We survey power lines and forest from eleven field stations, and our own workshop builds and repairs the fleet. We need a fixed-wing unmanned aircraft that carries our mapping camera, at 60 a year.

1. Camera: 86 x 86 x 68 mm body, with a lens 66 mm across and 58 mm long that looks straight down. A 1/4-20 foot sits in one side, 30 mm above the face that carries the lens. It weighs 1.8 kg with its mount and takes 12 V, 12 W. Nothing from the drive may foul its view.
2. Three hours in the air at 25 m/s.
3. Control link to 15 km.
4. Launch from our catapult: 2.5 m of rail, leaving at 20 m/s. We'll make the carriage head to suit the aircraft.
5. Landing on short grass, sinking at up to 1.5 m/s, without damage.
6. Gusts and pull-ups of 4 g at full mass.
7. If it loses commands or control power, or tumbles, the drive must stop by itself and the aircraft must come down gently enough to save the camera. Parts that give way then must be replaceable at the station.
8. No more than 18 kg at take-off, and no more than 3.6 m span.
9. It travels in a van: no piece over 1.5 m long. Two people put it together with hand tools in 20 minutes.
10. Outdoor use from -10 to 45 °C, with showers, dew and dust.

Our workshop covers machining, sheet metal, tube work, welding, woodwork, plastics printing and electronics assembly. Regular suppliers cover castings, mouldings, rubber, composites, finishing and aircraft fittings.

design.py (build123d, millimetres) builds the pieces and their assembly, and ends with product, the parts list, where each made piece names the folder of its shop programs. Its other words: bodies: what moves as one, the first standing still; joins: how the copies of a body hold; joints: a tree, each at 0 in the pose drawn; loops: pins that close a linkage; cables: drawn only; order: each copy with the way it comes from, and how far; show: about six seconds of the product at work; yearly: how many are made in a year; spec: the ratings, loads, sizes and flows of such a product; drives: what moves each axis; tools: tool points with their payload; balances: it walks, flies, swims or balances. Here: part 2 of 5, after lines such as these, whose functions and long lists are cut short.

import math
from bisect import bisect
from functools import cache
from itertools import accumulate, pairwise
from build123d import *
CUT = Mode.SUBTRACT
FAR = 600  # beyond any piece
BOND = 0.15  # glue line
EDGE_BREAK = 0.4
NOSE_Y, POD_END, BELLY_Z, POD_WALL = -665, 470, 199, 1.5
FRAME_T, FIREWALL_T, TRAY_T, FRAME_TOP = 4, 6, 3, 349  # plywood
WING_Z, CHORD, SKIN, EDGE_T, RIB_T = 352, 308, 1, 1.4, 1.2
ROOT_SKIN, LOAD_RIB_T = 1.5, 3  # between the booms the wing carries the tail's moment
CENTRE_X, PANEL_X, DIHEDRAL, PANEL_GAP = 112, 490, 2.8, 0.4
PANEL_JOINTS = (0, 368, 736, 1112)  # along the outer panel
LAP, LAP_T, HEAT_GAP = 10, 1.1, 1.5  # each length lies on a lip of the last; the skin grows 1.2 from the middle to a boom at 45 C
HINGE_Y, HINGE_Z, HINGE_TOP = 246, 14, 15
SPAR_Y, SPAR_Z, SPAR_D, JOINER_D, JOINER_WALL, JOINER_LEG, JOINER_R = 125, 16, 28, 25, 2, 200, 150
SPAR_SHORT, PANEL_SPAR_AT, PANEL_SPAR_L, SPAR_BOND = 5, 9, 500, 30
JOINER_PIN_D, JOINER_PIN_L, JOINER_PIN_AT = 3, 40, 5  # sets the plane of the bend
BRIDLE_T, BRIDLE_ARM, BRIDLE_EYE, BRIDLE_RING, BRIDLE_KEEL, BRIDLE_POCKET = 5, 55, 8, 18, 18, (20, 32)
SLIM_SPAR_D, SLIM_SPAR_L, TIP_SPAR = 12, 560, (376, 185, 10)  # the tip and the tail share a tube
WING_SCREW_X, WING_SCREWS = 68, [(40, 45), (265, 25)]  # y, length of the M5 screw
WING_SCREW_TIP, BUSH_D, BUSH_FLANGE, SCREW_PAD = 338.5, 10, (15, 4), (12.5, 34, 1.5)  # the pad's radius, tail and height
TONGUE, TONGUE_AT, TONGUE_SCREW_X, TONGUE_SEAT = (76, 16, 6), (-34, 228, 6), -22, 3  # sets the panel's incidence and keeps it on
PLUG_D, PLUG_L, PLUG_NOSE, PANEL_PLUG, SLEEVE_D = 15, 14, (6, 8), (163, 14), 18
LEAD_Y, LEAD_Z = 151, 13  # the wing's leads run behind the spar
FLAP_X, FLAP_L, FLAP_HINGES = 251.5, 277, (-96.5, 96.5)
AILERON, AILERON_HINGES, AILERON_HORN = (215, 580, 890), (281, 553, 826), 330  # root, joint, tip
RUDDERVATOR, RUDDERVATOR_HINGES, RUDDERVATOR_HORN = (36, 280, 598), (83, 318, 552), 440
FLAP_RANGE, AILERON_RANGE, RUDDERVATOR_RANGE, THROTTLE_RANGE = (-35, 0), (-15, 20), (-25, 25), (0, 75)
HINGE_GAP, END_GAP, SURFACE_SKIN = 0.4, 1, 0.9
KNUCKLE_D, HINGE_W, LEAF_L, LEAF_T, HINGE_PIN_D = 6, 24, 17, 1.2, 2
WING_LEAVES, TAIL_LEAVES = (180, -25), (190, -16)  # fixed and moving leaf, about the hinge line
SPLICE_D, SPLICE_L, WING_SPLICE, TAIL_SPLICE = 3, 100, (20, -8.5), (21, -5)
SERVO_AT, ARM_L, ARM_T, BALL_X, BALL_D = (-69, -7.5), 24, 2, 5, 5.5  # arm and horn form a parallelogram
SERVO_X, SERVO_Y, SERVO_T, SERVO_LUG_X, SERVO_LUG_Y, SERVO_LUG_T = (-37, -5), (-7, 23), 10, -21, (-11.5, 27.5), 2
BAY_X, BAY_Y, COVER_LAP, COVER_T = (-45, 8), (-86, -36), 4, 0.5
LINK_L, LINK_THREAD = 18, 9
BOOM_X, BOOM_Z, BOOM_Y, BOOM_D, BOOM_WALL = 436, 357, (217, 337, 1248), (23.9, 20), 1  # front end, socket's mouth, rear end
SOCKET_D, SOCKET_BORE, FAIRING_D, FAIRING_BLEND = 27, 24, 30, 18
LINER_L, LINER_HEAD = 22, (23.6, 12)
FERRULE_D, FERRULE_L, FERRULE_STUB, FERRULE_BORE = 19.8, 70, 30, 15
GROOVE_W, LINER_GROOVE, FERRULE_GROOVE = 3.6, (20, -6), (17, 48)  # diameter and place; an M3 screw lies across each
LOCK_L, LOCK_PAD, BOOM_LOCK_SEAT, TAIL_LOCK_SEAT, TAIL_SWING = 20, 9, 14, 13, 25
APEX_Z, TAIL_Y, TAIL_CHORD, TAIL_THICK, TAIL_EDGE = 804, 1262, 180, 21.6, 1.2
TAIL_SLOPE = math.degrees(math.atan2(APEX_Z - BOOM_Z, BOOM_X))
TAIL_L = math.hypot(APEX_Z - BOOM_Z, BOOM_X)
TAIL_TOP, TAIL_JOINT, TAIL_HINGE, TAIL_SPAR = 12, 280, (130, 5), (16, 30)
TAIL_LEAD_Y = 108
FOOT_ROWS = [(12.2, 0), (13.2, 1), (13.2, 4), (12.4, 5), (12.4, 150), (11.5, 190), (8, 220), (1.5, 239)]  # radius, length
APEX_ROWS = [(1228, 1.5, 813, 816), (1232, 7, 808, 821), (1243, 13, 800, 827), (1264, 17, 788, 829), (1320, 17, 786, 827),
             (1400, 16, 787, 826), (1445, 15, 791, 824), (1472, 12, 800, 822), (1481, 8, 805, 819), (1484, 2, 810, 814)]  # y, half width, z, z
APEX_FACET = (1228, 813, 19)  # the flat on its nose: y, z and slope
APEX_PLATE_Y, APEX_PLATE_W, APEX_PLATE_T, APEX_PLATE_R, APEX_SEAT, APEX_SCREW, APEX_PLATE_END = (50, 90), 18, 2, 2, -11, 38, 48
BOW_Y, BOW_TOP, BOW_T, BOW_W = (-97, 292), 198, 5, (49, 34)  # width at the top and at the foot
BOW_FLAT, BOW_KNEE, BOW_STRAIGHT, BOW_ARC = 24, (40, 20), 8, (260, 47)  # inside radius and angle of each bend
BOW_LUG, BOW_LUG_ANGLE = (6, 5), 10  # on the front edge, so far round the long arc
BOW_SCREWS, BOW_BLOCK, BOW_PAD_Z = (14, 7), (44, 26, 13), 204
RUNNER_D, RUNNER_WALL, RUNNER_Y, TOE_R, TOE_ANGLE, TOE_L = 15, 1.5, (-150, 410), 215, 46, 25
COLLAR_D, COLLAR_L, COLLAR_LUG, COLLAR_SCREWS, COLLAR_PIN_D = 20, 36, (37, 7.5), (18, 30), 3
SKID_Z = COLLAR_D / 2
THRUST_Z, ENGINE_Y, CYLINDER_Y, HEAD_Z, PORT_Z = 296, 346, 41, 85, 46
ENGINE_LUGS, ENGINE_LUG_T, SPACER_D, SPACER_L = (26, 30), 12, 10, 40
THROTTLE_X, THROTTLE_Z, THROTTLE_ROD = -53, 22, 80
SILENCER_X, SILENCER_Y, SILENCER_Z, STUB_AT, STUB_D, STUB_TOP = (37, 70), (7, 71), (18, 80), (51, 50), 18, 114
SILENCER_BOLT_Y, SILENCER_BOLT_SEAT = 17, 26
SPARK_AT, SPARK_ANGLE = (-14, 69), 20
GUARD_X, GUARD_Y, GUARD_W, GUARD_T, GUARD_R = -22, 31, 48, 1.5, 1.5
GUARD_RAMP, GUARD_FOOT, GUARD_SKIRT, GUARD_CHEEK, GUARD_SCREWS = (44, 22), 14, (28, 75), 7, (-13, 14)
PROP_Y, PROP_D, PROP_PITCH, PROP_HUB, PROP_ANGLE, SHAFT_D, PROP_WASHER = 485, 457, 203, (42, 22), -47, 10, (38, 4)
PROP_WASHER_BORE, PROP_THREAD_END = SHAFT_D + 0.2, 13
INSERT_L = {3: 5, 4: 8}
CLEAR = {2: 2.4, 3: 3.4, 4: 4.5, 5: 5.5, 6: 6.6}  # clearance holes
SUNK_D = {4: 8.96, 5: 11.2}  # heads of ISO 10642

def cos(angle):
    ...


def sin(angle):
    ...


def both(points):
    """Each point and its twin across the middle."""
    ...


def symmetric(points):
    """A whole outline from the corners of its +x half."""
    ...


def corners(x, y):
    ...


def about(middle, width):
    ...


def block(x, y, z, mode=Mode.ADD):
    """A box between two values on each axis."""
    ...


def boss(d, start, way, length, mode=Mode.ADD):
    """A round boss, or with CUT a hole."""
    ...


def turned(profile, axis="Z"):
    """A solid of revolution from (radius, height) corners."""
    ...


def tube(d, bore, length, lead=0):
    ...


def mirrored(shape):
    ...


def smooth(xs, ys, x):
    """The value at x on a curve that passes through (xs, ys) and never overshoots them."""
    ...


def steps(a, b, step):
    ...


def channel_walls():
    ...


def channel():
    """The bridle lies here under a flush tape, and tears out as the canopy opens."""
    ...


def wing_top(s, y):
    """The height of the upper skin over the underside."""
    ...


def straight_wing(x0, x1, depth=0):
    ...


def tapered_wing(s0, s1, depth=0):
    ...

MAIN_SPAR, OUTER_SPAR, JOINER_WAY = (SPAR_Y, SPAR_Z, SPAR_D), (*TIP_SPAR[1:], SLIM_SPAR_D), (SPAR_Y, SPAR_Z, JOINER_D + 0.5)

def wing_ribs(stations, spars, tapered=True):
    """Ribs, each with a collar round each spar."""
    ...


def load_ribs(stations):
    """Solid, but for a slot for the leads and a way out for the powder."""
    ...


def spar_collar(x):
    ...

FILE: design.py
def spar_hole(spar, x0, x1):
    y, z, d = spar
    boss(d + 2 * BOND, (x0, y, z), (1, 0, 0), x1 - x0, CUT)


def lap(body, end, skin, hinge, reach=LAP):
    """The lip that sets the next length's incidence and carries its skin. body: the section between two stations, so far under the skin."""
    with BuildPart() as lip:
        add(body(end - 1, end + reach, skin + BOND))
        add(body(end - 2, end + reach + 1, skin + BOND + LAP_T), mode=CUT)
        block(about(end, 60), (hinge - 6, FAR), (-60, 60), CUT)
        if hinge == HINGE_Y and end < PANEL_SPAR_L:  # the main spar lies close on the lower skin
            block((end, end + 30), about(SPAR_Y, 18), (-10, 6), CUT)
    return lip.part


def hinge_seats(stations, leaf):
    """In a hinge frame: the knuckle's notch and the slot for a leaf."""
    for x in stations:
        boss(KNUCKLE_D + 0.8, (x - HINGE_W / 2 - 0.5, 0, 0), (1, 0, 0), HINGE_W + 1, CUT)
        with Locations(Pos(x, 0, 0) * Rot(leaf, 0, 0)):
            block(about(0, HINGE_W + 2 * BOND), (0, LEAF_L + 0.5), about(0, LEAF_T + 2 * BOND), CUT)


def cove_walls(span, hinges):
    """In a hinge frame: the rear web, the ribs that end it, and a block for each hinge."""
    block((span[0] - RIB_T - END_GAP, span[1] + RIB_T + END_GAP), (-HINGE_GAP - RIB_T, FAR), about(0, 60))
    for x in hinges:
        block(about(x, HINGE_W + 5), (-LEAF_L - 3, 0), (-6, 20))


def cove(span, hinges, leaves):
    block((span[0] - END_GAP, span[1] + END_GAP), (-HINGE_GAP, FAR), about(0, 60), CUT)
    hinge_seats(hinges, leaves[0])


def grown(span, by):
    return span[0] - by, span[1] + by


def bay_walls():
    """In a hinge frame at the horn: the servo's bay with its rim, two screw posts and a way for the lead"""
    with BuildPart() as bay:
        block(grown(BAY_X, RIB_T), grown(BAY_Y, RIB_T), (-20, 30))
        block(grown(BAY_X, COVER_LAP + 1.5), grown(BAY_Y, COVER_LAP + 1.5), (-20, 2.2 - HINGE_Z))
        block(BAY_X, BAY_Y, (-20, 30), CUT)
        for y, wall in zip(SERVO_LUG_Y, grown(BAY_Y, RIB_T / 2)):
            boss(6, (SERVO_LUG_X, SERVO_AT[0] + y, SERVO_AT[1] + SERVO_LUG_T / 2), (0, 0, 1), 35)
            block(about(SERVO_LUG_X, 2), sorted((SERVO_AT[0] + y, wall)), (SERVO_AT[1] + SERVO_LUG_T, 28))
        boss(11, (BAY_X[0] - 3, SERVO_AT[0] + 8, SERVO_AT[1] + 1), (1, 0, 0), 6, CUT)
    return bay.part


def bay_mouth():
    block(BAY_X, BAY_Y, (-20, 2.5 - HINGE_Z), CUT)
    block(grown(BAY_X, COVER_LAP + 0.3), grown(BAY_Y, COVER_LAP + 0.3), (-20, COVER_T + 0.1 - HINGE_Z), CUT)
    for y in SERVO_LUG_Y:
        boss(1.7, (SERVO_LUG_X, SERVO_AT[0] + y, SERVO_AT[1]), (0, 0, 1), 8, CUT)


WING_HINGE_LINE = Pos(0, HINGE_Y, HINGE_Z)
LEVEL = Rot(0, DIHEDRAL, 0)  # the centre wing's directions, seen from an outer panel


def screw_pad(x, y):
    """A raised drop round a wing screw, with its tail aft."""
    r, tail, high = SCREW_PAD
    slope, touch = math.degrees(math.atan2(wing_top(0, y + 10) - wing_top(0, y), 10)), math.degrees(math.acos(r / tail))
    with BuildPart() as pad:
        with BuildSketch(Pos(x, y, wing_top(0, y)) * Rot(slope, 0, 0) * Pos(0, 0, high - 4.5)):
            with BuildLine():
                head = CenterArc((0, 0), r, 90 + touch, 360 - 2 * touch)
                Polyline(head @ 1, (0, tail), head @ 0)
            make_face()
        extrude(amount=4.5, taper=30)
    return pad.part


BRIDLE_EYES = about(SPAR_Y, 2 * BRIDLE_ARM)


@cache
def make_centre_wing():
    """Bonded to the spar in the middle only."""
    end, screws = CENTRE_X - HEAT_GAP, both([(WING_SCREW_X, *screw) for screw in WING_SCREWS])
    slot, floor = grown(BRIDLE_EYES, BRIDLE_RING / 2 + BOND), SPAR_Z - BRIDLE_EYE / 2 - 2
    with BuildPart() as inside:
        wing_ribs([0, *about(0, 2 * end - RIB_T)], [MAIN_SPAR], False)
        load_ribs(about(0, 2 * WING_SCREW_X))
        spar_collar(about(0, SPAR_BOND))
        for x, y, _ in screws:
            boss(BUSH_FLANGE[0] + 4, (x, y, -10), (0, 0, 1), 60)
        block(about(0, BRIDLE_T + 3), grown(slot, 1.5), (-10, 60))
        for y in BRIDLE_EYES:
            block(about(0, BRIDLE_POCKET[0] + 2 * RIB_T), about(y, BRIDLE_POCKET[1] + 2 * RIB_T), (floor - RIB_T, 60))
        with Locations((0, 0, -WING_Z)):
            channel_walls()
    with BuildPart() as wing:
        add(straight_wing(-end, end))
        for x, y, _ in screws:
            add(screw_pad(x, y))
        add(straight_wing(-end - 1, end + 1, ROOT_SKIN).cut(inside.part), mode=CUT)
        lip = lap(straight_wing, end, ROOT_SKIN, HINGE_Y, LAP + HEAT_GAP)
        add([lip, mirrored(lip)])
        spar_hole(MAIN_SPAR, -FAR, FAR)
        for x, y, length in screws:
            boss(BUSH_D + 2 * BOND, (x, y, -10), (0, 0, 1), 60, CUT)
            boss(BUSH_FLANGE[0] + 3 * BOND, (x, y, WING_SCREW_TIP + length - BUSH_FLANGE[1] - WING_Z), (0, 0, 1), 20, CUT)
        with Locations((0, 0, -WING_Z)):
            channel()
        block(about(0, BRIDLE_T + 2 * BOND), slot, (-10, SPAR_Z + BRIDLE_RING / 2 + BOND), CUT)
        for y in BRIDLE_EYES:
            block(about(0, BRIDLE_POCKET[0]), about(y, BRIDLE_POCKET[1]), (floor, 60), CUT)
        with BuildSketch(Plane.XY.offset(-1)):  # the leads drop into the pod
            with Locations(*both([(30, LEAD_Y + 4)])):
                SlotOverall(28, 18)
        extrude(amount=3, mode=CUT)
    return wing.part


BRIDLE_SINK = 1.5


def bridle_outline():
    """About the spar's axis."""
    r, cradle = BRIDLE_RING / 2, SPAR_D / 2 + BOND
    with BuildSketch() as plate:
        Polygon(*symmetric([(12, -cradle - BRIDLE_KEEL), (BRIDLE_ARM + r, -r), (BRIDLE_ARM + r, r)]), align=None)
        fillet(plate.vertices(), r - 1)
        with Locations((0, cradle)):
            SlotOverall(4 * cradle, 2 * cradle, rotation=90, mode=CUT)
        with Locations(*both([(BRIDLE_ARM, 0)])):
            Circle(BRIDLE_EYE / 2, mode=CUT)
    return plate.sketch


@cache
def make_bridle_plate():
    """The spar hangs in it. Its eyes lie 55 ahead of and behind the centre of gravity, so that under the canopy the aircraft hangs level"""
    with BuildPart() as plate:
        extrude(bridle_outline(), amount=BRIDLE_T)
        chamfer(plate.edges().filter_by(GeomType.CIRCLE).filter_by(lambda e: e.is_closed), BRIDLE_SINK)
    return plate.part


def boom_fairing():
    """About the boom's axis: a spindle round the socket, and the skirt that blends it into the upper skin."""
    r, mouth, drop = FAIRING_D / 2, BOOM_Y[1], BOOM_Z - WING_Z
    with BuildPart() as fairing:
        with BuildSketch():
            with BuildLine():
                nose = TangentArc((r, BOOM_Y[0] - 5), (1, 150), tangent=(0, -1))
                Polyline(nose @ 1, (0, 150), (0, mouth), (r - 0.5, mouth), (r, mouth - 2), nose @ 0)
            make_face()
        revolve(axis=Axis.Y)
        for y, half, top in ((218, 2, 20), (CHORD - 1, 24, 20.6)):
            base = wing_top(0, y) - drop - 0.7
            with BuildSketch(Plane.XZ.offset(-y)):
                with BuildLine():
                    ridge = max(top - drop, base + 0.4)
                    Spline((-half, base), (-0.58 * half, base + 0.42 * (ridge - base)), (0, ridge), (0.58 * half, base + 0.42 * (ridge - base)), (half, base))
                    Line((half, base), (-half, base))
                make_face()
        loft()
        with BuildSketch(Plane.XY.offset(-drop)):  # the trailing edge sweeps into it
            with Locations((0, CHORD - 1)):
                Rectangle(2 * (r + FAIRING_BLEND - 3), FAIRING_BLEND + 1, align=(Align.CENTER, Align.MIN))
            with Locations(*both([(r + FAIRING_BLEND - 2, CHORD + FAIRING_BLEND)])):
                Circle(FAIRING_BLEND, mode=CUT)
        extrude(amount=EDGE_T + 0.1)
    return fairing.part


def lock_place(groove, seat):
    """About a sleeve that runs along y from its shoulder: the head of the screw that lies across its groove, on the -x side."""
    return Plane((-groove[0] / 2 - 1.6, groove[1], -seat), z_dir=(0, 0, -1)).location


def lock_pad():
    boss(LOCK_PAD, (0, 0, 0), (0, 0, -1), 9)


def lock_hole():
    boss(4, (0, 0, 0), (0, 0, -1), INSERT_L[3] + 0.5, CUT)
    boss(3.2, (0, 0, 0), (0, 0, -1), LOCK_L + 1, CUT)


BOOM_LOCK, TAIL_LOCK = Pos(0, BOOM_Y[0], 0) * lock_place(LINER_GROOVE, BOOM_LOCK_SEAT), lock_place(FERRULE_GROOVE, TAIL_LOCK_SEAT)
BOOM_NOSE = BOOM_Y[0] - LINER_HEAD[1]


@cache
def make_left_inner_wing():
    """Bonded to the spar at the boom only, which twists spar and skin together; inboard it slides on the spar and on the centre wing's lip."""
    span, hinges = about(FLAP_X, FLAP_L), [FLAP_X + x for x in FLAP_HINGES]
    boom = Pos(BOOM_X, 0, BOOM_Z - WING_Z)
    tongue_x, tongue_y, tongue_z = PANEL_X + TONGUE_AT[0], *TONGUE_AT[1:]
    with BuildPart() as inside:
        wing_ribs([CENTRE_X + LAP + 6, 190, 280, 365], [MAIN_SPAR], False)
        load_ribs(about(BOOM_X, SOCKET_D))
        block((PANEL_X - 2.5, FAR), (-10, FAR), (-10, 60))
        spar_collar((PANEL_X - 14, FAR))
        block(about(BOOM_X, FAIRING_D + 1), (BOOM_NOSE - PLUG_L - 3, FAR), (-10, 60))
        block((BOOM_X, FAR), about(tongue_y, TONGUE[1] + 6), (-10, 60))
        boss(SLEEVE_D + 3, (PANEL_X - PLUG_L - 2, *PANEL_PLUG), (1, 0, 0), 20)
        with Locations(WING_HINGE_LINE):
            cove_walls(span, hinges)
            with Locations((FLAP_X, 0, 0)):
                add(bay_walls())
    with BuildPart() as wing:
        add(straight_wing(CENTRE_X, PANEL_X))
        with Locations(boom):
            add(boom_fairing())
        with Locations(boom * BOOM_LOCK):
            lock_pad()
        add(straight_wing(CENTRE_X - 1, PANEL_X + 1, ROOT_SKIN).cut(inside.part), mode=CUT)
        spar_hole(MAIN_SPAR, 0, PANEL_X - SPAR_SHORT)  # the spar's end sets the gap at the centre wing
        spar_hole(JOINER_WAY, 0, FAR)
        with Locations(WING_HINGE_LINE):
            cove((span[0] - 5, span[1]), hinges, WING_LEAVES)
            with Locations((FLAP_X, 0, 0)):
                bay_mouth()
        with Locations(boom):
            for d, y in ((SOCKET_D + 2 * BOND, BOOM_Y[0]), (SOCKET_BORE + 0.2, BOOM_NOSE), (SLEEVE_D, BOOM_NOSE - PLUG_L), (7, BOOM_NOSE - PLUG_L - 6)):
                boss(d, (0, y, 0), (0, 1, 0), FAR, CUT)
        with Locations(boom * BOOM_LOCK):
            lock_hole()
        with BuildSketch(Plane.XZ.offset(-tongue_y)):  # the tongue is drawn down on the slot's floor, and has play fore and aft
            top = tongue_z + TONGUE[2] + 0.6
            Polygon((tongue_x - 1, tongue_z), (PANEL_X - 3, tongue_z), (PANEL_X, tongue_z - 1), (PANEL_X, top + 1), (PANEL_X - 3, top), (tongue_x - 1, top), align=None)
        extrude(amount=TONGUE[1] / 2 + 1, both=True, mode=CUT)
        with Locations(Pos(PANEL_X + TONGUE_SCREW_X, tongue_y, 0) * Rot(180, 0, 0)):
            CounterBoreHole(CLEAR[5] / 2, 11 / 2, TONGUE_SEAT, tongue_z + TONGUE[2] + 1.2)
        boss(7, (PANEL_X, HINGE_Y + 2, 7.5), (-1, 0, 0), 4, CUT)  # the powder runs out here
        for d, x in ((SLEEVE_D, PANEL_X - PLUG_L), (7, PANEL_X - PLUG_L - 4)):
            boss(d, (x, *PANEL_PLUG), (1, 0, 0), 30, CUT)
    return wing.part


JOINER_KNEE = SPAR_Z * sin(DIHEDRAL / 2) / cos(DIHEDRAL / 2)  # from the panel joint to where the spars' axes meet


@cache
def make_left_panel_root():
    """The panel's three lengths are bonded to each other; to each spar they are bonded at its inner end only, and slide on the rest."""
    start, end = PANEL_JOINTS[:2]
    span, hinges = (AILERON[0], FAR), AILERON_HINGES[:1]
    tongue_end, tongue_y, tongue_z = TONGUE_AT[0] + TONGUE[0], *TONGUE_AT[1:]
    with BuildPart() as inside:
        wing_ribs([85, 175, 260, end - RIB_T / 2], [MAIN_SPAR])
        with Locations(LEVEL):
            block((-10, 3), (-10, FAR), (-10, 60))
            spar_collar((-10, PANEL_SPAR_AT + SPAR_BOND / 2))
            block((-10, PANEL_SPAR_AT), about(SPAR_Y, JOINER_PIN_L + 6), about(SPAR_Z, 10))
            block((-10, tongue_end + 2), about(tongue_y, TONGUE[1] + 5), (-10, tongue_z + TONGUE[2] + 2.5))
            boss(PLUG_D + 4, (-10, *PANEL_PLUG), (1, 0, 0), PLUG_L + 12)
        with Locations(WING_HINGE_LINE):
            cove_walls(span, hinges)
            with Locations((AILERON_HORN, 0, 0)):
                add(bay_walls())
    with BuildPart() as wing:
        add(tapered_wing(start, end))
        add(tapered_wing(start - 1, end + 1, SKIN).cut(inside.part), mode=CUT)
        add(lap(tapered_wing, end, SKIN, HINGE_Y))
        spar_hole(MAIN_SPAR, PANEL_SPAR_AT, FAR)
        spar_hole(JOINER_WAY, -10, PANEL_SPAR_AT)
        block((-10, JOINER_KNEE + JOINER_PIN_AT + JOINER_PIN_D / 2), about(SPAR_Y, JOINER_PIN_L + 2), about(SPAR_Z, JOINER_PIN_D + 0.2), CUT)
        with Locations(WING_HINGE_LINE):
            cove(span, hinges, WING_LEAVES)
            with Locations((AILERON_HORN, 0, 0)):
                bay_mouth()
        with Locations(LEVEL):
            block((-10, PANEL_GAP), (-10, FAR), (-10, 60), CUT)
            block((0, tongue_end), about(tongue_y, TONGUE[1] + 2 * BOND), (tongue_z - BOND, tongue_z + TONGUE[2] + BOND), CUT)
            for d, length in ((PLUG_D + 2 * BOND, PLUG_L + PANEL_GAP), (7, PLUG_L + 4)):
                boss(d, (0, *PANEL_PLUG), (1, 0, 0), length, CUT)
    return wing.part


@cache
def make_left_panel_middle():
    start, end = PANEL_JOINTS[1:3]
    span, hinges = (0, 2 * FAR), AILERON_HINGES[1:2]
    with BuildPart() as inside:
        for s in (410, 495):  # solid webs hand the tip's moment from one spar to the other
            wing_ribs([s], [MAIN_SPAR, OUTER_SPAR])
            block(about(s, LOAD_RIB_T + 1), (SPAR_Y, OUTER_SPAR[0]), (-10, 60))
        wing_ribs([580, 660, end - RIB_T / 2], [OUTER_SPAR])
        with Locations(WING_HINGE_LINE):
            cove_walls(span, hinges)
    with BuildPart() as wing:
        add(tapered_wing(start, end))
        add(tapered_wing(start - 1, end + 1, SKIN).cut(inside.part), mode=CUT)
        add(lap(tapered_wing, end, SKIN, HINGE_Y))
        spar_hole(MAIN_SPAR, 0, PANEL_SPAR_AT + PANEL_SPAR_L)
        spar_hole(OUTER_SPAR, TIP_SPAR[0], end + 5)
        with Locations(WING_HINGE_LINE):
            cove(span, hinges, WING_LEAVES)
    return wing.part


@cache
def make_left_wing_tip():
    start, end = PANEL_JOINTS[2:]
    span, hinges = (0, AILERON[2]), AILERON_HINGES[2:]
    with BuildPart() as inside:
        wing_ribs([790, 860, 928], [OUTER_SPAR])
        with Locations(WING_HINGE_LINE):
            cove_walls(span, hinges)
    with BuildPart() as wing:
        add(tapered_wing(start, end))
        add(tapered_wing(start - 1, end - 50, SKIN).cut(inside.part), mode=CUT)
        spar_hole(OUTER_SPAR, 0, TIP_SPAR[0] + SLIM_SPAR_L)
        with Locations(WING_HINGE_LINE):
            cove(span, hinges, WING_LEAVES)
    return wing.part


@cache
def make_right_inner_wing():
    return mirrored(make_left_inner_wing())


@cache
def make_right_panel_root():
    return mirrored(make_left_panel_root())


@cache
def make_right_panel_middle():
    return mirrored(make_left_panel_middle())


@cache
def make_right_wing_tip():
    return mirrored(make_left_wing_tip())


def flanged_bush(reach, shank, head, countersink):
    """For an M5 screw; its origin is the flange's top."""
    d, t = head
    return turned([(countersink / 2, 0), (d / 2 - 0.5, 0), (d / 2, -0.5), (d / 2, -t), (shank / 2, -t), (shank / 2, 0.5 - reach),
                   (shank / 2 - 0.5, -reach), (CLEAR[5] / 2, -reach), (CLEAR[5] / 2, (CLEAR[5] - countersink) / 2)])


def wing_bush(length):
    """Carries a wing screw's load past the plastic."""
    return flanged_bush(WING_SCREW_TIP + length - FRAME_TOP, BUSH_D, BUSH_FLANGE, SUNK_D[5])


@cache
def make_front_wing_bush():
    return wing_bush(WING_SCREWS[0][1])


@cache
def make_rear_wing_bush():
    return wing_bush(WING_SCREWS[1][1])


JOINER_PIN = Plane((JOINER_PIN_AT * cos(DIHEDRAL), -JOINER_PIN_L / 2, JOINER_PIN_AT * sin(DIHEDRAL)), z_dir=(0, 1, 0)).location


@cache
def make_joiner():
    """Bent to the dihedral; its origin is where the two spars' axes meet."""
    with BuildPart() as joiner:
        with BuildLine(Plane.XZ):
            FilletPolyline((-JOINER_LEG, 0), (0, 0), (JOINER_LEG * cos(DIHEDRAL), JOINER_LEG * sin(DIHEDRAL)), radius=JOINER_R)
        with BuildSketch(Plane.YZ.offset(-JOINER_LEG)):
            Circle(JOINER_D / 2)
            Circle(JOINER_D / 2 - JOINER_WALL, mode=CUT)
        sweep()
        with Locations(JOINER_PIN):
            boss(JOINER_PIN_D, (0, 0, 0), (0, 0, 1), JOINER_PIN_L, CUT)
    return joiner.part

@cache
def make_panel_tongue():
    with BuildPart() as tongue:
        with BuildSketch() as plan:
            Rectangle(*TONGUE[:2], align=(Align.MIN, Align.CENTER))
            chamfer(plan.vertices().group_by(Axis.X)[0], 3)
            with Locations((TONGUE_SCREW_X - TONGUE_AT[0], 0)):
                Circle(4 / 2, mode=CUT)
            with Locations((TONGUE[0] - 20, 0)):  # keys the glue
                SlotOverall(26, 6, mode=CUT)
        extrude(amount=TONGUE[2])
    return tongue.part


# ---------------------------------------------------------------- Tail: x runs down a panel from the apex, y aft, z outward

def tail_half(y):
    """Half the thickness of the symmetric section."""
    u = y / TAIL_CHORD
    return 5 * TAIL_THICK * (0.2969 * math.sqrt(u) - 0.126 * u - 0.3516 * u ** 2 + 0.2843 * u ** 3 - 0.1015 * u ** 4)


def tail_body(x0, x1, depth=0):
    knee = TAIL_HINGE[0]
    ys = [knee * (1 - cos(a)) for a in steps(0, 90, 10)]
    flank = [(y + 2 * depth * (1 - y / knee), tail_half(y) - depth * min(1, math.sqrt(y / 12))) for y in ys]
    with BuildPart() as body:
        with BuildSketch(Plane.YZ.offset(x0)):
            with BuildLine():
                points = [Vector(y, -z) for y, z in flank[:0:-1]] + [Vector(y, z) for y, z in flank]
                nose = Edge.make_spline(points, parameters=list(range(len(points))))
                add(nose)
                edge = [] if depth else [(TAIL_CHORD, TAIL_EDGE / 2), (TAIL_CHORD, -TAIL_EDGE / 2)]
                Polyline(nose @ 1, *edge, nose @ 0)
            make_face()
        extrude(amount=x1 - x0, dir=(1, 0, 0))
    return body.part


def tail_ribs(stations):
    for x in stations:
        with BuildSketch(Plane.YZ.offset(x)) as rib:
            Rectangle(FAR, 60)
            for y, length, high in ((14, 12, 7), (68, 50, 11), (TAIL_LEAD_Y + 1, 24, 7)):
                with Locations((y, 0)):
                    SlotOverall(length, high, mode=CUT)
        extrude(rib.sketch, amount=RIB_T / 2, both=True)
        block(about(x, 5), about(TAIL_SPAR[1], SLIM_SPAR_D + 3), (-30, 30))


TAIL_HINGE_LINE = Pos(0, *TAIL_HINGE)
TAIL_SPAR_HOLE = (TAIL_SPAR[1], 0, SLIM_SPAR_D)


@cache
def make_left_upper_tail():
    span, hinges = (RUDDERVATOR[0], FAR), RUDDERVATOR_HINGES[:1]
    with BuildPart() as inside:
        tail_ribs([TAIL_TOP + 12, 110, 195, TAIL_JOINT - RIB_T / 2])
        block((0, TAIL_TOP + 1.5), (-10, FAR), (-30, 30))
        for y in APEX_PLATE_Y:
            boss(10, (APEX_SCREW, y, -30), (0, 0, 1), 60)
        with Locations(TAIL_HINGE_LINE):
            cove_walls(span, hinges)
    with BuildPart() as panel:
        add(tail_body(TAIL_TOP, TAIL_JOINT))
        for y in APEX_PLATE_Y:  # flat pads for the apex plates
            block((TAIL_TOP + 3, APEX_PLATE_END + 1), about(y, APEX_PLATE_W + 2), (APEX_SEAT, -8))
        add(tail_body(0, TAIL_JOINT + 1, SURFACE_SKIN).cut(inside.part), mode=CUT)
        add(lap(tail_body, TAIL_JOINT, SURFACE_SKIN, TAIL_HINGE[0]))
        spar_hole(TAIL_SPAR_HOLE, TAIL_SPAR[0] - 2, FAR)
        for y in APEX_PLATE_Y:
            boss(4, (APEX_SCREW, y, APEX_SEAT), (0, 0, 1), INSERT_L[3] + 3, CUT)
        with Locations(TAIL_HINGE_LINE):
            cove(span, hinges, TAIL_LEAVES)
    return panel.part


TAIL_FOOT = Pos(TAIL_L, BOOM_Y[2] - TAIL_Y, 0)  # on the boom's axis, at its rear end


@cache
def make_left_lower_tail():
    span, hinges = (0, RUDDERVATOR[2]), RUDDERVATOR_HINGES[1:]
    lead_y = TAIL_LEAD_Y + TAIL_Y - BOOM_Y[2]
    with BuildPart() as foot:
        with BuildSketch():
            with BuildLine():
                taper = Spline(*FOOT_ROWS[4:], tangents=[(0, 1), (-0.5, 1)])
                Polyline(taper @ 1, (0, FOOT_ROWS[-1][1]), (0, 0), *FOOT_ROWS[:5])
            make_face()
        revolve(axis=Axis.Y)
    with BuildPart() as inside:
        tail_ribs([365, 470, 570])
        block((TAIL_L - 14, 2 * FAR), (-10, FAR), (-30, 30))
        with Locations(TAIL_HINGE_LINE):
            cove_walls(span, hinges)
            with Locations((RUDDERVATOR_HORN, 0, 0)):
                add(bay_walls())
    with BuildPart() as panel:
        add(tail_body(TAIL_JOINT, TAIL_L))
        with Locations(TAIL_FOOT):
            add(foot.part)
        with Locations(TAIL_FOOT * TAIL_LOCK):
            lock_pad()
        add(tail_body(TAIL_JOINT - 1, TAIL_L, SURFACE_SKIN).cut(inside.part), mode=CUT)
        spar_hole(TAIL_SPAR_HOLE, 0, TAIL_SPAR[0] + SLIM_SPAR_L)
        with Locations(TAIL_HINGE_LINE):
            cove(span, hinges, TAIL_LEAVES)
            with Locations((RUDDERVATOR_HORN, 0, 0)):
                bay_mouth()
        with Locations(TAIL_FOOT):  # socket for the ferrule, seat of the receptacle, way for the lead
            bore, seat, end = FERRULE_D / 2 + BOND, SLEEVE_D / 2, FERRULE_L
            add(turned([(0, 0), (bore + 0.5, 0), (bore, 0.5), (bore, end), (seat, end), (seat, end + PLUG_L), (5, end + PLUG_L),
                        (5, end + PLUG_L + 2), (10.5, end + PLUG_L + 6), (10, 180), (0, 205)], "Y"), mode=CUT)
            boss(8, (0, lead_y, 0), (-1, 0, 0), 20, CUT)
        with Locations(TAIL_FOOT * TAIL_LOCK):
            lock_hole()
    return panel.part


@cache
def make_right_upper_tail():
    return mirrored(make_left_upper_tail())


@cache
def make_right_lower_tail():
    return mirrored(make_left_lower_tail())


@cache
def make_apex_fairing():
    """Its origin is where the panels' leading edges would meet."""
    ys = [row[0] for row in APEX_ROWS]

    def sections(y0, y1, depth):
        for t in steps(0, 180, 9):
            y = y0 + (y1 - y0) * (1 - cos(t)) / 2
            half, low, high = (smooth(ys, [row[i] for row in APEX_ROWS], y) for i in (1, 2, 3))
            yield Wire.make_ellipse(half - depth, (high - low) / 2 - depth, Plane((0, y - TAIL_Y, (low + high) / 2 - APEX_Z), (1, 0, 0), (0, -1, 0)))

    def panel_ends(s):
        for angle in (TAIL_SLOPE, 180 - TAIL_SLOPE):
            with Locations(Rot(0, angle, 0)):
                block((s, 60), (-0.3 - TAIL_TOP + s, TAIL_CHORD + 0.3 + TAIL_TOP - s), (-40, 40), CUT)

    def facet(depth):
        with Locations(Pos(0, APEX_FACET[0] - TAIL_Y, APEX_FACET[1] - APEX_Z) * Rot(APEX_FACET[2], 0, 0)):
            block((-30, 30), (-10, 70), (-depth, 30), CUT)

    with BuildPart() as room:
        add(Solid.make_loft(list(sections(ys[0] + 10, ys[-1] - 8, POD_WALL))))
        facet(POD_WALL)
        panel_ends(TAIL_TOP - POD_WALL - 0.2)
    with BuildPart() as fairing:
        add(Solid.make_loft(list(sections(ys[0], ys[-1], 0))))
        facet(0)
        panel_ends(TAIL_TOP - 0.1)
        add(room.part, mode=CUT)
        for y in APEX_PLATE_Y:  # clear of the apex plates; the powder runs out here
            block((-20, 20), about(y, APEX_PLATE_W + 1), (-40, -12.5), CUT)
    return fairing.part


APEX_BEND = 2 * TAIL_SLOPE
APEX_CORNER = -APEX_SEAT * sin(TAIL_SLOPE) / cos(TAIL_SLOPE)  # along a panel, where the two seats meet


@cache
def make_apex_plate():
    """Its origin is its outside corner, and the legs hang down."""
    leg, outer = APEX_PLATE_END - APEX_CORNER, APEX_PLATE_R + APEX_PLATE_T
    with BuildPart() as plate:
        with BuildSketch(Plane.XZ) as side:
            tip, inward = Vector(cos(TAIL_SLOPE), -sin(TAIL_SLOPE)) * leg, Vector(-sin(TAIL_SLOPE), -cos(TAIL_SLOPE)) * APEX_PLATE_T
            heel = tip + inward
            Polygon((0, 0), (-tip.X, tip.Y), (-heel.X, heel.Y), (0, -APEX_PLATE_T / cos(TAIL_SLOPE)), (heel.X, heel.Y), (tip.X, tip.Y), align=None)
            for k, radius in ((0, APEX_PLATE_R), (-1, outer)):
                fillet(side.vertices().filter_by(lambda v: abs(v.X) < 0.01).sort_by(Axis.Y)[k], radius)
        extrude(amount=APEX_PLATE_W / 2, both=True)
        for angle in (TAIL_SLOPE, 180 - TAIL_SLOPE):
            with Locations(Rot(0, angle, 0)):
                boss(CLEAR[3], (APEX_SCREW - APEX_CORNER, 0, -5), (0, 0, 1), 10, CUT)
    return plate.part


# ---------------------------------------------------------------- Booms

@cache
def make_boom():
    """A roll-wrapped carbon tube, straight in the socket and tapered behind it; z runs aft."""
    straight, length = BOOM_Y[1] - BOOM_Y[0], BOOM_Y[2] - BOOM_Y[0] - 0.2
    root, tip = BOOM_D[0] / 2, BOOM_D[1] / 2
    return turned([(root - BOOM_WALL, 0), (root, 0), (root, straight), (tip, length - FERRULE_STUB), (tip, length), (tip - BOOM_WALL, length),
                   (tip - BOOM_WALL, length - FERRULE_STUB), (root - BOOM_WALL, straight)])


LINER_D, STUB_FIT_D = BOOM_D[0] - 2 * BOOM_WALL - 0.2, BOOM_D[1] - 2 * BOOM_WALL - 0.2


@cache
def make_boom_socket():
    with BuildPart() as socket:
        add(tube(SOCKET_D, SOCKET_BORE, BOOM_Y[1] - BOOM_Y[0]))
        chamfer(socket.edges().filter_by(GeomType.CIRCLE), EDGE_BREAK)
    return socket.part


def grooved_sleeve(skin, groove):
    """The groove runs all round, so the sleeve is bonded into the boom at any angle, and nothing crosses the lead's bore."""
    d, z = groove
    with BuildPart() as sleeve:
        add(turned([(FERRULE_BORE / 2, skin[0][1]), *skin, (FERRULE_BORE / 2, skin[-1][1])]))
        with Locations((0, 0, z - GROOVE_W / 2)):
            add(tube(SOCKET_D, d, GROOVE_W), mode=CUT)
    return sleeve.part


LINER_SKIN = [(LINER_HEAD[0] / 2 - EDGE_BREAK, -LINER_HEAD[1]), (LINER_HEAD[0] / 2, EDGE_BREAK - LINER_HEAD[1]), (LINER_HEAD[0] / 2, 0), (LINER_D / 2, 0),
              (LINER_D / 2, LINER_L - EDGE_BREAK), (LINER_D / 2 - EDGE_BREAK, LINER_L)]
FERRULE_SKIN = [(STUB_FIT_D / 2 - EDGE_BREAK, -FERRULE_STUB), (STUB_FIT_D / 2, EDGE_BREAK - FERRULE_STUB), (STUB_FIT_D / 2, -0.2), (FERRULE_D / 2, -0.2),
                (FERRULE_D / 2, FERRULE_L - EDGE_BREAK), (FERRULE_D / 2 - EDGE_BREAK, FERRULE_L)]


@cache
def make_boom_liner():
    return grooved_sleeve(LINER_SKIN, LINER_GROOVE)


@cache
def make_boom_ferrule():
    return grooved_sleeve(FERRULE_SKIN, FERRULE_GROOVE)


# ---------------------------------------------------------------- Control surfaces, each in its hinge frame

def surface_outline(chord, top, bottom, edge, bevel):
    """Corners of the section, from heights at the hinge line and the trailing edge; the bevel leaves room to swing down."""
    rise = (edge[0] - bottom) / chord
    deep = -bottom / (1 + rise * sin(bevel) / cos(bevel))
    return [(HINGE_GAP, 0), (HINGE_GAP + deep * sin(bevel) / cos(bevel), -deep), (chord, edge[0]), (chord, edge[1]),
            (HINGE_GAP, top + (edge[1] - top) * HINGE_GAP / chord)]


WING_SURFACE = surface_outline(CHORD - HINGE_Y, HINGE_TOP - HINGE_Z, -HINGE_Z, (-HINGE_Z, EDGE_T - HINGE_Z), 37)
TAIL_SURFACE = surface_outline(TAIL_CHORD - TAIL_HINGE[0], tail_half(TAIL_HINGE[0]) - TAIL_HINGE[1], -tail_half(TAIL_HINGE[0]) - TAIL_HINGE[1],
                               about(-TAIL_HINGE[1], TAIL_EDGE), 28)
HORN_TONGUE = [(12, -4), (24, -5.5)]


def control_surface(outline, span, hinges, leaves, horn=None, splice=None):
    """A hollow length with end ribs, blocks for hinges and horn, and a socket for the rod that splices it to the next."""
    x0, x1 = span
    mine = [x for x in hinges if x0 < x < x1]
    drain = (outline[1][0] + 14, (outline[1][1] + outline[-1][1]) / 2 - 2)
    with BuildPart() as room:
        with BuildSketch(Plane.YZ.offset(x0 + RIB_T)):
            Polygon(*outline, align=None)
            offset(amount=-SURFACE_SKIN, kind=Kind.INTERSECTION)
        extrude(amount=x1 - x0 - 2 * RIB_T, dir=(1, 0, 0))
        for x in mine:
            block(about(x, HINGE_W + 4), (0, LEAF_L + 2), (-20, 5), CUT)
        if horn is not None:
            block(about(horn, 7), (0, HORN_TONGUE[1][0] + 2), (-20, 5), CUT)
        if splice:
            block(about(splice[0], SPLICE_L + 4), about(splice[1], SPLICE_D + 2.4), (-20, 5), CUT)
    with BuildPart() as surface:
        with BuildSketch(Plane.YZ.offset(x0)):
            Polygon(*outline, align=None)
        extrude(amount=x1 - x0, dir=(1, 0, 0))
        add(room.part, mode=CUT)
        for x in span:  # the powder runs out at both ends
            with BuildSketch(Plane.YZ.offset(x)):
                Polygon(*outline, align=None)
                offset(amount=-SURFACE_SKIN, kind=Kind.INTERSECTION)
                if splice and x == splice[0]:
                    with Locations((splice[1], 0)):
                        Rectangle(SPLICE_D + 2.4, 60, mode=CUT)
                with Locations((drain[0], 0)):
                    Rectangle(2 * 17, 60, mode=Mode.INTERSECT)
            extrude(amount=RIB_T, both=True, mode=CUT)
        hinge_seats(mine, leaves[1])
        if horn is not None:
            with BuildSketch(Plane.YZ.offset(horn)):
                (a, high), (b, low) = HORN_TONGUE
                Polygon((a - BOND, -20), (b + BOND, -20), (b + BOND, low + BOND), (a - BOND, high + BOND), align=None)
            extrude(amount=ARM_T / 2 + BOND, both=True, mode=CUT)
        if splice:
            boss(SPLICE_D + 2 * BOND, (splice[0] - SPLICE_L / 2, *splice[1:]), (1, 0, 0), SPLICE_L, CUT)
    return surface.part


@cache
def make_flap():
    return control_surface(WING_SURFACE, about(0, FLAP_L), FLAP_HINGES, WING_LEAVES, 0)


@cache
def make_left_inner_aileron():
    return control_surface(WING_SURFACE, AILERON[:2], AILERON_HINGES, WING_LEAVES, AILERON_HORN, (AILERON[1], *WING_SPLICE))


@cache
def make_left_outer_aileron():
    return control_surface(WING_SURFACE, AILERON[1:], AILERON_HINGES, WING_LEAVES, None, (AILERON[1], *WING_SPLICE))


@cache
def make_left_upper_ruddervator():
    return control_surface(TAIL_SURFACE, RUDDERVATOR[:2], RUDDERVATOR_HINGES, TAIL_LEAVES, None, (RUDDERVATOR[1], *TAIL_SPLICE))


@cache
def make_left_lower_ruddervator():
    return control_surface(TAIL_SURFACE, RUDDERVATOR[1:], RUDDERVATOR_HINGES, TAIL_LEAVES, RUDDERVATOR_HORN, (RUDDERVATOR[1], *TAIL_SPLICE))


@cache
def make_right_inner_aileron():
    return mirrored(make_left_inner_aileron())


@cache
def make_right_outer_aileron():
    return mirrored(make_left_outer_aileron())


@cache
def make_right_upper_ruddervator():
    return mirrored(make_left_upper_ruddervator())


@cache
def make_right_lower_ruddervator():
    return mirrored(make_left_lower_ruddervator())


@cache
def make_horn():
    with BuildPart() as horn:
        with BuildSketch(Plane.YZ):
            with BuildLine():
                eye = CenterArc((0, -ARM_L), 4.2, 135, 155)
                Polyline(eye @ 1, (HORN_TONGUE[1][0], -HINGE_Z - 2), *HORN_TONGUE[::-1], (HORN_TONGUE[0][0], -HINGE_Z), eye @ 0)
            make_face()
            with Locations((0, -ARM_L)):
                Circle(3.2 / 2, mode=CUT)
        extrude(amount=ARM_T / 2, both=True)
    return horn.part


@cache
def make_servo_cover():
    """In the hinge frame, about its own middle plane."""
    with BuildPart() as cover:
        with BuildSketch():
            with Locations((sum(BAY_X) / 2, sum(BAY_Y) / 2)):
                RectangleRounded(BAY_X[1] - BAY_X[0] + 2 * COVER_LAP, BAY_Y[1] - BAY_Y[0] + 2 * COVER_LAP, 2)
            with Locations((0, SERVO_AT[0])):
                SlotOverall(26, ARM_T + 2, rotation=90, mode=CUT)
        extrude(amount=COVER_T / 2, both=True)
    return cover.part


def hinge_leaf(knuckles):
    with BuildPart() as leaf:
        block(about(0, HINGE_W), (KNUCKLE_D / 2 + 0.3, LEAF_L), about(0, LEAF_T))
        for span in knuckles:
            boss(KNUCKLE_D, (span[0], 0, 0), (1, 0, 0), span[1] - span[0])
            block(span, (0, KNUCKLE_D), about(0, LEAF_T))
    return leaf.part


@cache
def make_hinge_fixed_leaf():
    with BuildPart() as leaf:
        add(hinge_leaf([(-HINGE_W / 2, -5.1), (5.1, HINGE_W / 2)]))
        boss(HINGE_PIN_D, (-6, 0, 0), (1, 0, 0), 12)
    return leaf.part


@cache
def make_hinge_moving_leaf():
    with BuildPart() as leaf:
        add(hinge_leaf([(-5, 5)]))
        boss(HINGE_PIN_D + 0.08, (-6, 0, 0), (1, 0, 0), 12, CUT)
    return leaf.part


@cache
def make_servo_case():
    """About the output's axis, with the arm's middle plane at x = 0."""
    with BuildPart() as case:
        block(SERVO_X, SERVO_Y, about(0, SERVO_T))
        fillet(case.edges().filter_by(Axis.X), 1)
        with BuildSketch():
            with Locations((SERVO_LUG_X, sum(SERVO_LUG_Y) / 2)):
                SlotOverall(SERVO_LUG_Y[1] - SERVO_LUG_Y[0] + 6, 6, rotation=90)
            with Locations(*[(SERVO_LUG_X, y) for y in SERVO_LUG_Y]):
                Circle(CLEAR[2] / 2, mode=CUT)
        extrude(amount=SERVO_LUG_T / 2, both=True)
        boss(6.06, (SERVO_X[1], 0, 0), (-1, 0, 0), 8, CUT)
        boss(8.06, (SERVO_X[1] - 7.95, 0, 0), (-1, 0, 0), 2.1, CUT)
    return case.part


def spline_teeth(d):
    with BuildSketch(Plane.YZ.offset(SERVO_X[1])) as teeth:
        RegularPolygon(d / 2, 12)
    return teeth.sketch


@cache
def make_servo_output():
    with BuildPart() as output:
        boss(6, (SERVO_X[1], 0, 0), (-1, 0, 0), 8)
        boss(8, (SERVO_X[1] - 8, 0, 0), (-1, 0, 0), 2)
        extrude(spline_teeth(5.9), amount=-SERVO_X[1] - ARM_T / 2)
        boss(3, (0, 0, 0), (-1, 0, 0), 8, CUT)
    return output.part


def lever_sketch():
    with BuildSketch(Plane.YZ) as lever:
        Circle(4.5)
        with Locations((0, -ARM_L)):
            Circle(3.5)
        Polygon((-4.5, 0), (-3.5, -ARM_L), (3.5, -ARM_L), (4.5, 0), align=None)
        with Locations((0, -ARM_L), (0, 5 - ARM_L), (0, 10 - ARM_L)):
            Circle(3.1 / 2, mode=CUT)
    return lever.sketch


@cache
def make_servo_arm():
    with BuildPart() as arm:
        extrude(lever_sketch(), amount=ARM_T / 2, both=True)
        boss(8.6, (0, 0, 0), (-1, 0, 0), -SERVO_X[1] - 0.5)
        extrude(spline_teeth(5.94), amount=-SERVO_X[1] - ARM_T / 2, mode=CUT)
        boss(3.2, (ARM_T, 0, 0), (-1, 0, 0), 6, CUT)
    return arm.part


@cache
def make_link_ball():
    seat = ARM_T / 2 - BALL_X
    with BuildPart() as ball:
        Sphere(BALL_D / 2, rotation=(0, 90, 0))
        add(turned([(0, -1), (1.7, -1), (1.7, seat + 1.2), (2.6, seat + 1), (2.6, seat), (1.5, seat), (1.5, seat - 7), (0, seat - 7)], "X"))
    return ball.part


@cache
def make_link_socket():
    with BuildPart() as link:
        boss(8.4, (-1.8, 0, 0), (1, 0, 0), 3.6)
        add(turned([(0, 3), (1.7, 3), (2.7, 7), (2.7, LINK_L), (0, LINK_L)], "Y"))
        Sphere(BALL_D / 2 + 0.03, rotation=(0, 90, 0), mode=CUT)
        boss(3, (0, LINK_L, 0), (0, -1, 0), LINK_THREAD + 2, CUT)
    return link.part


def turnbuckle(between):
    with BuildPart() as rod:
        boss(3, (0, LINK_L - LINK_THREAD, 0), (0, 1, 0), between - 2 * (LINK_L - LINK_THREAD))
        with BuildSketch(Plane.XZ.offset(-between / 2)):
            RegularPolygon(2, 6, major_radius=False)
        extrude(amount=3, both=True)
    return rod.part


@cache
def make_surface_rod():
    return turnbuckle(math.hypot(*SERVO_AT))


@cache
def make_throttle_rod():
    return turnbuckle(THROTTLE_ROD)


# ---------------------------------------------------------------- Skid gear

BOW_FOOT_ANGLE = BOW_KNEE[1] + BOW_ARC[1]


def bow_stations():
    """Along the middle of a leg: x, z, slope and width, from the knee's start to the end of the long arc."""
    x, z, slope, rows = BOW_FLAT, -BOW_T / 2, 0, []
    for (radius, angle), widths, straight in ((BOW_KNEE, BOW_W[:1] * 2, BOW_STRAIGHT), (BOW_ARC, BOW_W, 0)):
        r = radius + BOW_T / 2
        rows.append([(x + r * (sin(a) - sin(slope)), z + r * (cos(a) - cos(slope)), a, widths[0] + (widths[1] - widths[0]) * (a - slope) / angle)
                     for a in steps(slope, slope + angle, 6)])
        x, z, slope, _ = rows[-1][-1]
        x, z = x + straight * cos(slope), z - straight * sin(slope)
    return rows


BOW_REACH = (BOW_TOP + bow_stations()[1][-1][1] - SKID_Z) / sin(BOW_FOOT_ANGLE)  # from the arc's end to the runner's axis
SKID_X = bow_stations()[1][-1][0] + BOW_REACH * cos(BOW_FOOT_ANGLE)
BOW_FOOT = BOW_REACH - COLLAR_D / 2 - 0.5


# The catapult's carriage pushes the bows' rear edges beside the knees, and its keepers hold the lugs down to the end of the rail.
@cache
def make_bow():
    """Its origin is the middle of its top."""
    knee, arc = bow_stations()
    with BuildPart() as leg:
        block((0, BOW_FLAT), about(0, BOW_W[0]), (-BOW_T, 0))
        for bend, straight in ((knee, BOW_STRAIGHT), (arc, BOW_FOOT)):
            for x, z, slope, width in bend:
                with BuildSketch(Plane((x, 0, z), (0, 1, 0), (cos(slope), 0, -sin(slope)))):
                    Rectangle(width, BOW_T)
            loft()
            with Locations(Pos(x, 0, z) * Rot(0, slope, 0)):
                block((0, straight), about(0, width), about(0, BOW_T))
        with Locations(Pos(x, 0, z) * Rot(0, slope, 0)):
            with Locations(*[(BOW_REACH - s, 0, BOW_T / 2) for s in COLLAR_SCREWS]):
                CounterSinkHole(CLEAR[4] / 2, SUNK_D[4] / 2, BOW_T, 90)
        x, z, slope, _ = arc[0]
        r = BOW_ARC[0] + BOW_T / 2
        with Locations(Pos(x, 0, z) * Rot(0, slope, 0) * Pos(0, 0, -r) * Rot(0, BOW_LUG_ANGLE, 0) * Pos(0, 0, r)):
            block(about(0, BOW_LUG[0]), (-BOW_W[0] / 2 - BOW_LUG[1], 3 - BOW_W[0] / 2), about(0, BOW_T - 0.1))
        mirror(about=Plane.YZ)
        with Locations(*corners(*BOW_SCREWS)):
            Hole(CLEAR[5] / 2, BOW_T)
    return leg.part


COLLAR_BORE, COLLAR_LEAD = RUNNER_D + 0.3, 0.3
COLLAR_PIN_WAY = Vector(cos(BOW_FOOT_ANGLE), sin(BOW_FOOT_ANGLE), 0)  # level, once fitted


def collar_outline():
    with BuildSketch() as outline:
        Circle(COLLAR_D / 2)
        with Locations((0, -BOW_T / 2)):
            Rectangle(COLLAR_LUG[0], COLLAR_LUG[1], align=(Align.MAX, Align.MAX))
        Rectangle(COLLAR_D / 2, BOW_T / 2, align=(Align.MAX, Align.MAX))
    return outline.sketch


@cache
def make_collar():
    """z is the runner's axis; the lug reaches up behind the bow along -x, and its screws come from +y."""
    with BuildPart() as collar:
        extrude(collar_outline(), amount=BOW_W[1] / 2, both=True)
        Cylinder(COLLAR_D / 2, COLLAR_L)
        Hole(COLLAR_BORE / 2)
        chamfer(collar.edges().filter_by(GeomType.CIRCLE).filter_by(lambda e: e.radius < COLLAR_D / 2 - 1), COLLAR_LEAD)
        for s in COLLAR_SCREWS:
            boss(4, (-s, 0, 0), (0, -1, 0), COLLAR_D, CUT)
        boss(COLLAR_PIN_D, -COLLAR_PIN_WAY * COLLAR_D, COLLAR_PIN_WAY, 2 * COLLAR_D, CUT)
    return collar.part


TOE = Pos(0, RUNNER_Y[0], TOE_R) * Rot(-TOE_ANGLE, 0, 0) * Pos(0, -TOE_L, -TOE_R)


@cache
def make_runner():
    with BuildPart() as part:
        with BuildLine(Plane.YZ):
            knee = (RUNNER_Y[0] - TOE_R * sin(TOE_ANGLE), TOE_R * (1 - cos(TOE_ANGLE)))
            Line((RUNNER_Y[1], 0), (RUNNER_Y[0], 0))
            TangentArc((RUNNER_Y[0], 0), knee, tangent=(-1, 0))
            Line(knee, (knee[0] - TOE_L * cos(TOE_ANGLE), knee[1] + TOE_L * sin(TOE_ANGLE)))
        with BuildSketch(Plane.XZ.offset(-RUNNER_Y[1])):
            Circle(RUNNER_D / 2)
            Circle(RUNNER_D / 2 - RUNNER_WALL, mode=CUT)
        sweep()
        for y in BOW_Y:
            boss(COLLAR_PIN_D, (-RUNNER_D, y, 0), (1, 0, 0), 2 * RUNNER_D, CUT)
    return part.part


@cache
def make_runner_plug():
    with BuildPart() as plug:
        Cylinder(RUNNER_D / 2, 2, align=(Align.CENTER, Align.CENTER, Align.MIN))
        fillet(plug.edges().sort_by(Axis.Z)[-1], 1.2)
        boss(RUNNER_D - 2 * RUNNER_WALL - 2 * BOND, (0, 0, 0), (0, 0, -1), 11)
        boss(9, (0, 0, 2), (0, 0, -1), 8, CUT)
    return plug.part


# ---------------------------------------------------------------- Engine and its mount

SPARK_PLUG = Pos(SPARK_AT[0], CYLINDER_Y, SPARK_AT[1]) * Rot(0, SPARK_ANGLE - 90, 0)
DRIVE_WASHER_Y = PROP_Y - PROP_HUB[1] / 2 - ENGINE_Y
GUARD_POINTS = [(GUARD_SCREWS[0], GUARD_Y + side * GUARD_SCREWS[1]) for side in (1, -1)]
CARBURETTOR_X, CARBURETTOR_W, CARBURETTOR_BOLT_Y = (-66, -40), 42, 17


@cache
def make_engine():
    with BuildPart() as engine:
        add(turned([(0, 0), (27, 0), (27, 66), (19, 74), (15, DRIVE_WASHER_Y - 10.2), (0, DRIVE_WASHER_Y - 10.2)], "Y"))
        with BuildSketch(Plane.XZ):
            for side in (1, -1):
                SlotCenterPoint((0, 0), (side * ENGINE_LUGS[0], ENGINE_LUGS[1]), 13)
        extrude(amount=-ENGINE_LUG_T)
        boss(44, (0, CYLINDER_Y, 0), (0, 0, 1), HEAD_Z)
        for z in range(HEAD_Z - 7, 38, -5):  # cooling fins
            with BuildSketch(Plane.XY.offset(z)):
                with Locations((0, CYLINDER_Y)):
                    RectangleRounded(70, 68, 10)
            extrude(amount=1.6)
        with BuildSketch(Plane.XY.offset(HEAD_Z)):
            with Locations((0, CYLINDER_Y + 5)):
                RectangleRounded(70, 82, 14)
        extrude(amount=-2)
        for x, z, width in ((SILENCER_X[0], PORT_Z + 5, 46), (CARBURETTOR_X[1], PORT_Z, CARBURETTOR_W)):  # exhaust flange and heat block
            with BuildSketch(Plane.YZ):
                with Locations((CYLINDER_Y, z)):
                    SlotOverall(width, 12)
                    Circle(9)
            extrude(amount=x)
        boss(11, (CARBURETTOR_X[1], CYLINDER_Y, PORT_Z), (1, 0, 0), 15, CUT)
        boss(14, (SILENCER_X[0], CYLINDER_Y, PORT_Z + 5), (-1, 0, 0), 15, CUT)
        boss(12.06, (0, CYLINDER_Y, 0), (0, 1, 0), FAR, CUT)
        boss(40.2, (0, CYLINDER_Y - 0.1, 0), (0, 1, 0), 12.2, CUT)
        for x, z in corners(*ENGINE_LUGS):
            boss(5, (x, 0, z), (0, 1, 0), ENGINE_LUG_T, CUT)
        for side in (1, -1):
            boss(5, (SILENCER_X[0], CYLINDER_Y + side * SILENCER_BOLT_Y, PORT_Z + 5), (-1, 0, 0), 11, CUT)
            boss(4, (CARBURETTOR_X[1], CYLINDER_Y + side * CARBURETTOR_BOLT_Y, PORT_Z), (1, 0, 0), 11, CUT)
        for x, y in GUARD_POINTS:
            boss(7, (x, y, HEAD_Z), (0, 0, -1), 9)
            boss(3, (x, y, HEAD_Z), (0, 0, -1), 7, CUT)
        with Locations(SPARK_PLUG):
            boss(17, (0, 0, 0), (0, 0, 1), 60, CUT)
            boss(10, (0, 0, 0), (0, 0, -1), 10, CUT)
    return engine.part


@cache
def make_crankshaft():
    """With its drive washer, whose knurled face is drawn plain"""
    seat, end = DRIVE_WASHER_Y, DRIVE_WASHER_Y + PROP_HUB[1] + PROP_WASHER[1] + PROP_THREAD_END
    return turned([(0, CYLINDER_Y), (20, CYLINDER_Y), (20, CYLINDER_Y + 12), (6, CYLINDER_Y + 12), (6, seat - 10), (15, seat - 10), (19, seat - 5),
                   (19, seat), (SHAFT_D / 2, seat), (SHAFT_D / 2, end - 1), (SHAFT_D / 2 - 1, end), (0, end)], "Y")


FUEL_NIPPLE = (THROTTLE_X, CYLINDER_Y - CARBURETTOR_W / 2 - 8, PORT_Z + 8)


@cache
def make_carburettor():
    with BuildPart() as body:
        block(CARBURETTOR_X, about(CYLINDER_Y, CARBURETTOR_W), about(PORT_Z, 28))
        fillet(body.edges().filter_by(Axis.X), 3)
        boss(16, (CARBURETTOR_X[0], CYLINDER_Y, PORT_Z), (-1, 0, 0), 5)
        boss(4, FUEL_NIPPLE, (0, 1, 0), 8)
        boss(2.4, FUEL_NIPPLE, (0, 1, 0), 10, CUT)
        boss(11, (CARBURETTOR_X[1], CYLINDER_Y, PORT_Z), (-1, 0, 0), FAR, CUT)
        boss(4.06, (THROTTLE_X, CYLINDER_Y, THROTTLE_Z), (0, 0, 1), PORT_Z + 10.1 - THROTTLE_Z, CUT)
        boss(6.06, (THROTTLE_X, CYLINDER_Y, PORT_Z + 7.95), (0, 0, 1), 2.15, CUT)
        for y in about(CYLINDER_Y, 2 * CARBURETTOR_BOLT_Y):
            boss(CLEAR[4], (CARBURETTOR_X[1], y, PORT_Z), (-1, 0, 0), FAR, CUT)
    return body.part


@cache
def make_throttle_lever():
    """In its hinge frame: the lever, the shaft, and the butterfly as it stands at idle."""
    bore = PORT_Z - THROTTLE_Z
    with BuildPart() as lever:
        extrude(lever_sketch(), amount=ARM_T / 2, both=True)
        boss(4, (0, 0, 0), (1, 0, 0), bore + 10)
        boss(6, (bore + 8, 0, 0), (1, 0, 0), 2)
        with Locations(Pos(bore, 0, 0) * Rot(THROTTLE_RANGE[1] / 2 + 10, 0, 0)):
            Cylinder(5.3, 0.8)
    return lever.part


@cache
def make_air_filter():
    with BuildPart() as pod:
        Cylinder(13, 11, align=(Align.CENTER, Align.CENTER, Align.MIN))
        fillet(pod.edges().sort_by(Axis.Z)[-1], 4)
        boss(16, (0, 0, 0), (0, 0, 1), 7, CUT)
    return pod.part


@cache
def make_spark_plug():
    return turned([(0, -9), (5, -9), (5, 0), (7, 0), (7, 12), (6, 13), (6, 44), (4.5, 46), (0, 46)])


@cache
def make_silencer():
    with BuildPart() as box:
        block(SILENCER_X, SILENCER_Y, SILENCER_Z)
        fillet([e for e in box.edges() if e.center().X > SILENCER_X[0] + 1], 8)
        block(grown(SILENCER_X, -3), grown(SILENCER_Y, -4), grown(SILENCER_Z, -4), CUT)
        boss(STUB_D, (*STUB_AT, STUB_TOP), (0, 0, -1), STUB_TOP - SILENCER_Z[1] + 2)
        boss(STUB_D + 5, (*STUB_AT, SILENCER_Z[1]), (0, 0, 1), 2)
        boss(STUB_D - 2, (*STUB_AT, STUB_TOP), (0, 0, -1), STUB_TOP - SILENCER_Z[1] + 6, CUT)
        boss(14, (SILENCER_X[0], CYLINDER_Y, PORT_Z + 5), (1, 0, 0), 4, CUT)
        for side in (1, -1):
            at = (SILENCER_X[0], CYLINDER_Y + side * SILENCER_BOLT_Y, PORT_Z + 5)
            boss(11, at, (1, 0, 0), SILENCER_X[1] - SILENCER_X[0])
            boss(CLEAR[5], at, (1, 0, 0), FAR, CUT)
            boss(9.5, (SILENCER_X[0] + SILENCER_BOLT_SEAT, *at[1:]), (1, 0, 0), 10, CUT)
    return box.part


def flange(width, angle, length, t, radius):
    """A bend and its leg: from x = 0 toward +x on a sheet with its underside at z = 0. A positive angle folds up."""
    up, turn = angle > 0, abs(angle)
    centre, way = Vector(0, t + radius if up else -radius), Vector(cos(turn), sin(angle))

    def on(r, a):
        return centre + Vector(sin(a), -cos(a) if up else cos(a)) * r

    with BuildPart() as part:
        with BuildSketch(Plane.XZ):
            with BuildLine():
                inner, outer = (ThreePointArc(on(r, 0), on(r, turn / 2), on(r, turn)) for r in (radius, radius + t))
                Polyline(inner @ 1, inner @ 1 + way * length, outer @ 1 + way * length, outer @ 1)
                Line(inner @ 0, outer @ 0)
            make_face()
        extrude(amount=width / 2, both=True)
    return part.part


GUARD_CHEEK_L = GUARD_RAMP[0] - 6


@cache
def make_plug_guard():
    """Its origin is on the head, where the foot ends and the ramp begins; x runs up the ramp's side."""
    ramp_l, angle = GUARD_RAMP
    ramp = Pos(0, 0, GUARD_T + GUARD_R) * Rot(0, -angle, 0) * Pos(0, 0, -GUARD_T - GUARD_R)
    with BuildPart() as guard:
        block((-GUARD_FOOT, 0), about(0, GUARD_W), (0, GUARD_T))
        add(flange(GUARD_W, angle, ramp_l, GUARD_T, GUARD_R))
        with Locations(ramp * Pos(ramp_l, 0, 0)):
            add(flange(GUARD_W, -GUARD_SKIRT[1], GUARD_SKIRT[0], GUARD_T, GUARD_R))
        for side in (1, -1):
            with Locations(ramp * Pos(ramp_l / 2, side * GUARD_W / 2, 0) * Rot(0, 0, side * 90)):
                add(flange(GUARD_CHEEK_L, 90, GUARD_CHEEK - GUARD_T - GUARD_R, GUARD_T, GUARD_R))
            boss(CLEAR[3], (GUARD_X - GUARD_SCREWS[0], side * GUARD_SCREWS[1], 0), (0, 0, 1), GUARD_T, CUT)
    return guard.part


THROTTLE_SERVO_LUGS = [(THROTTLE_X + y, THROTTLE_Z + SERVO_LUG_X) for y in SERVO_LUG_Y]
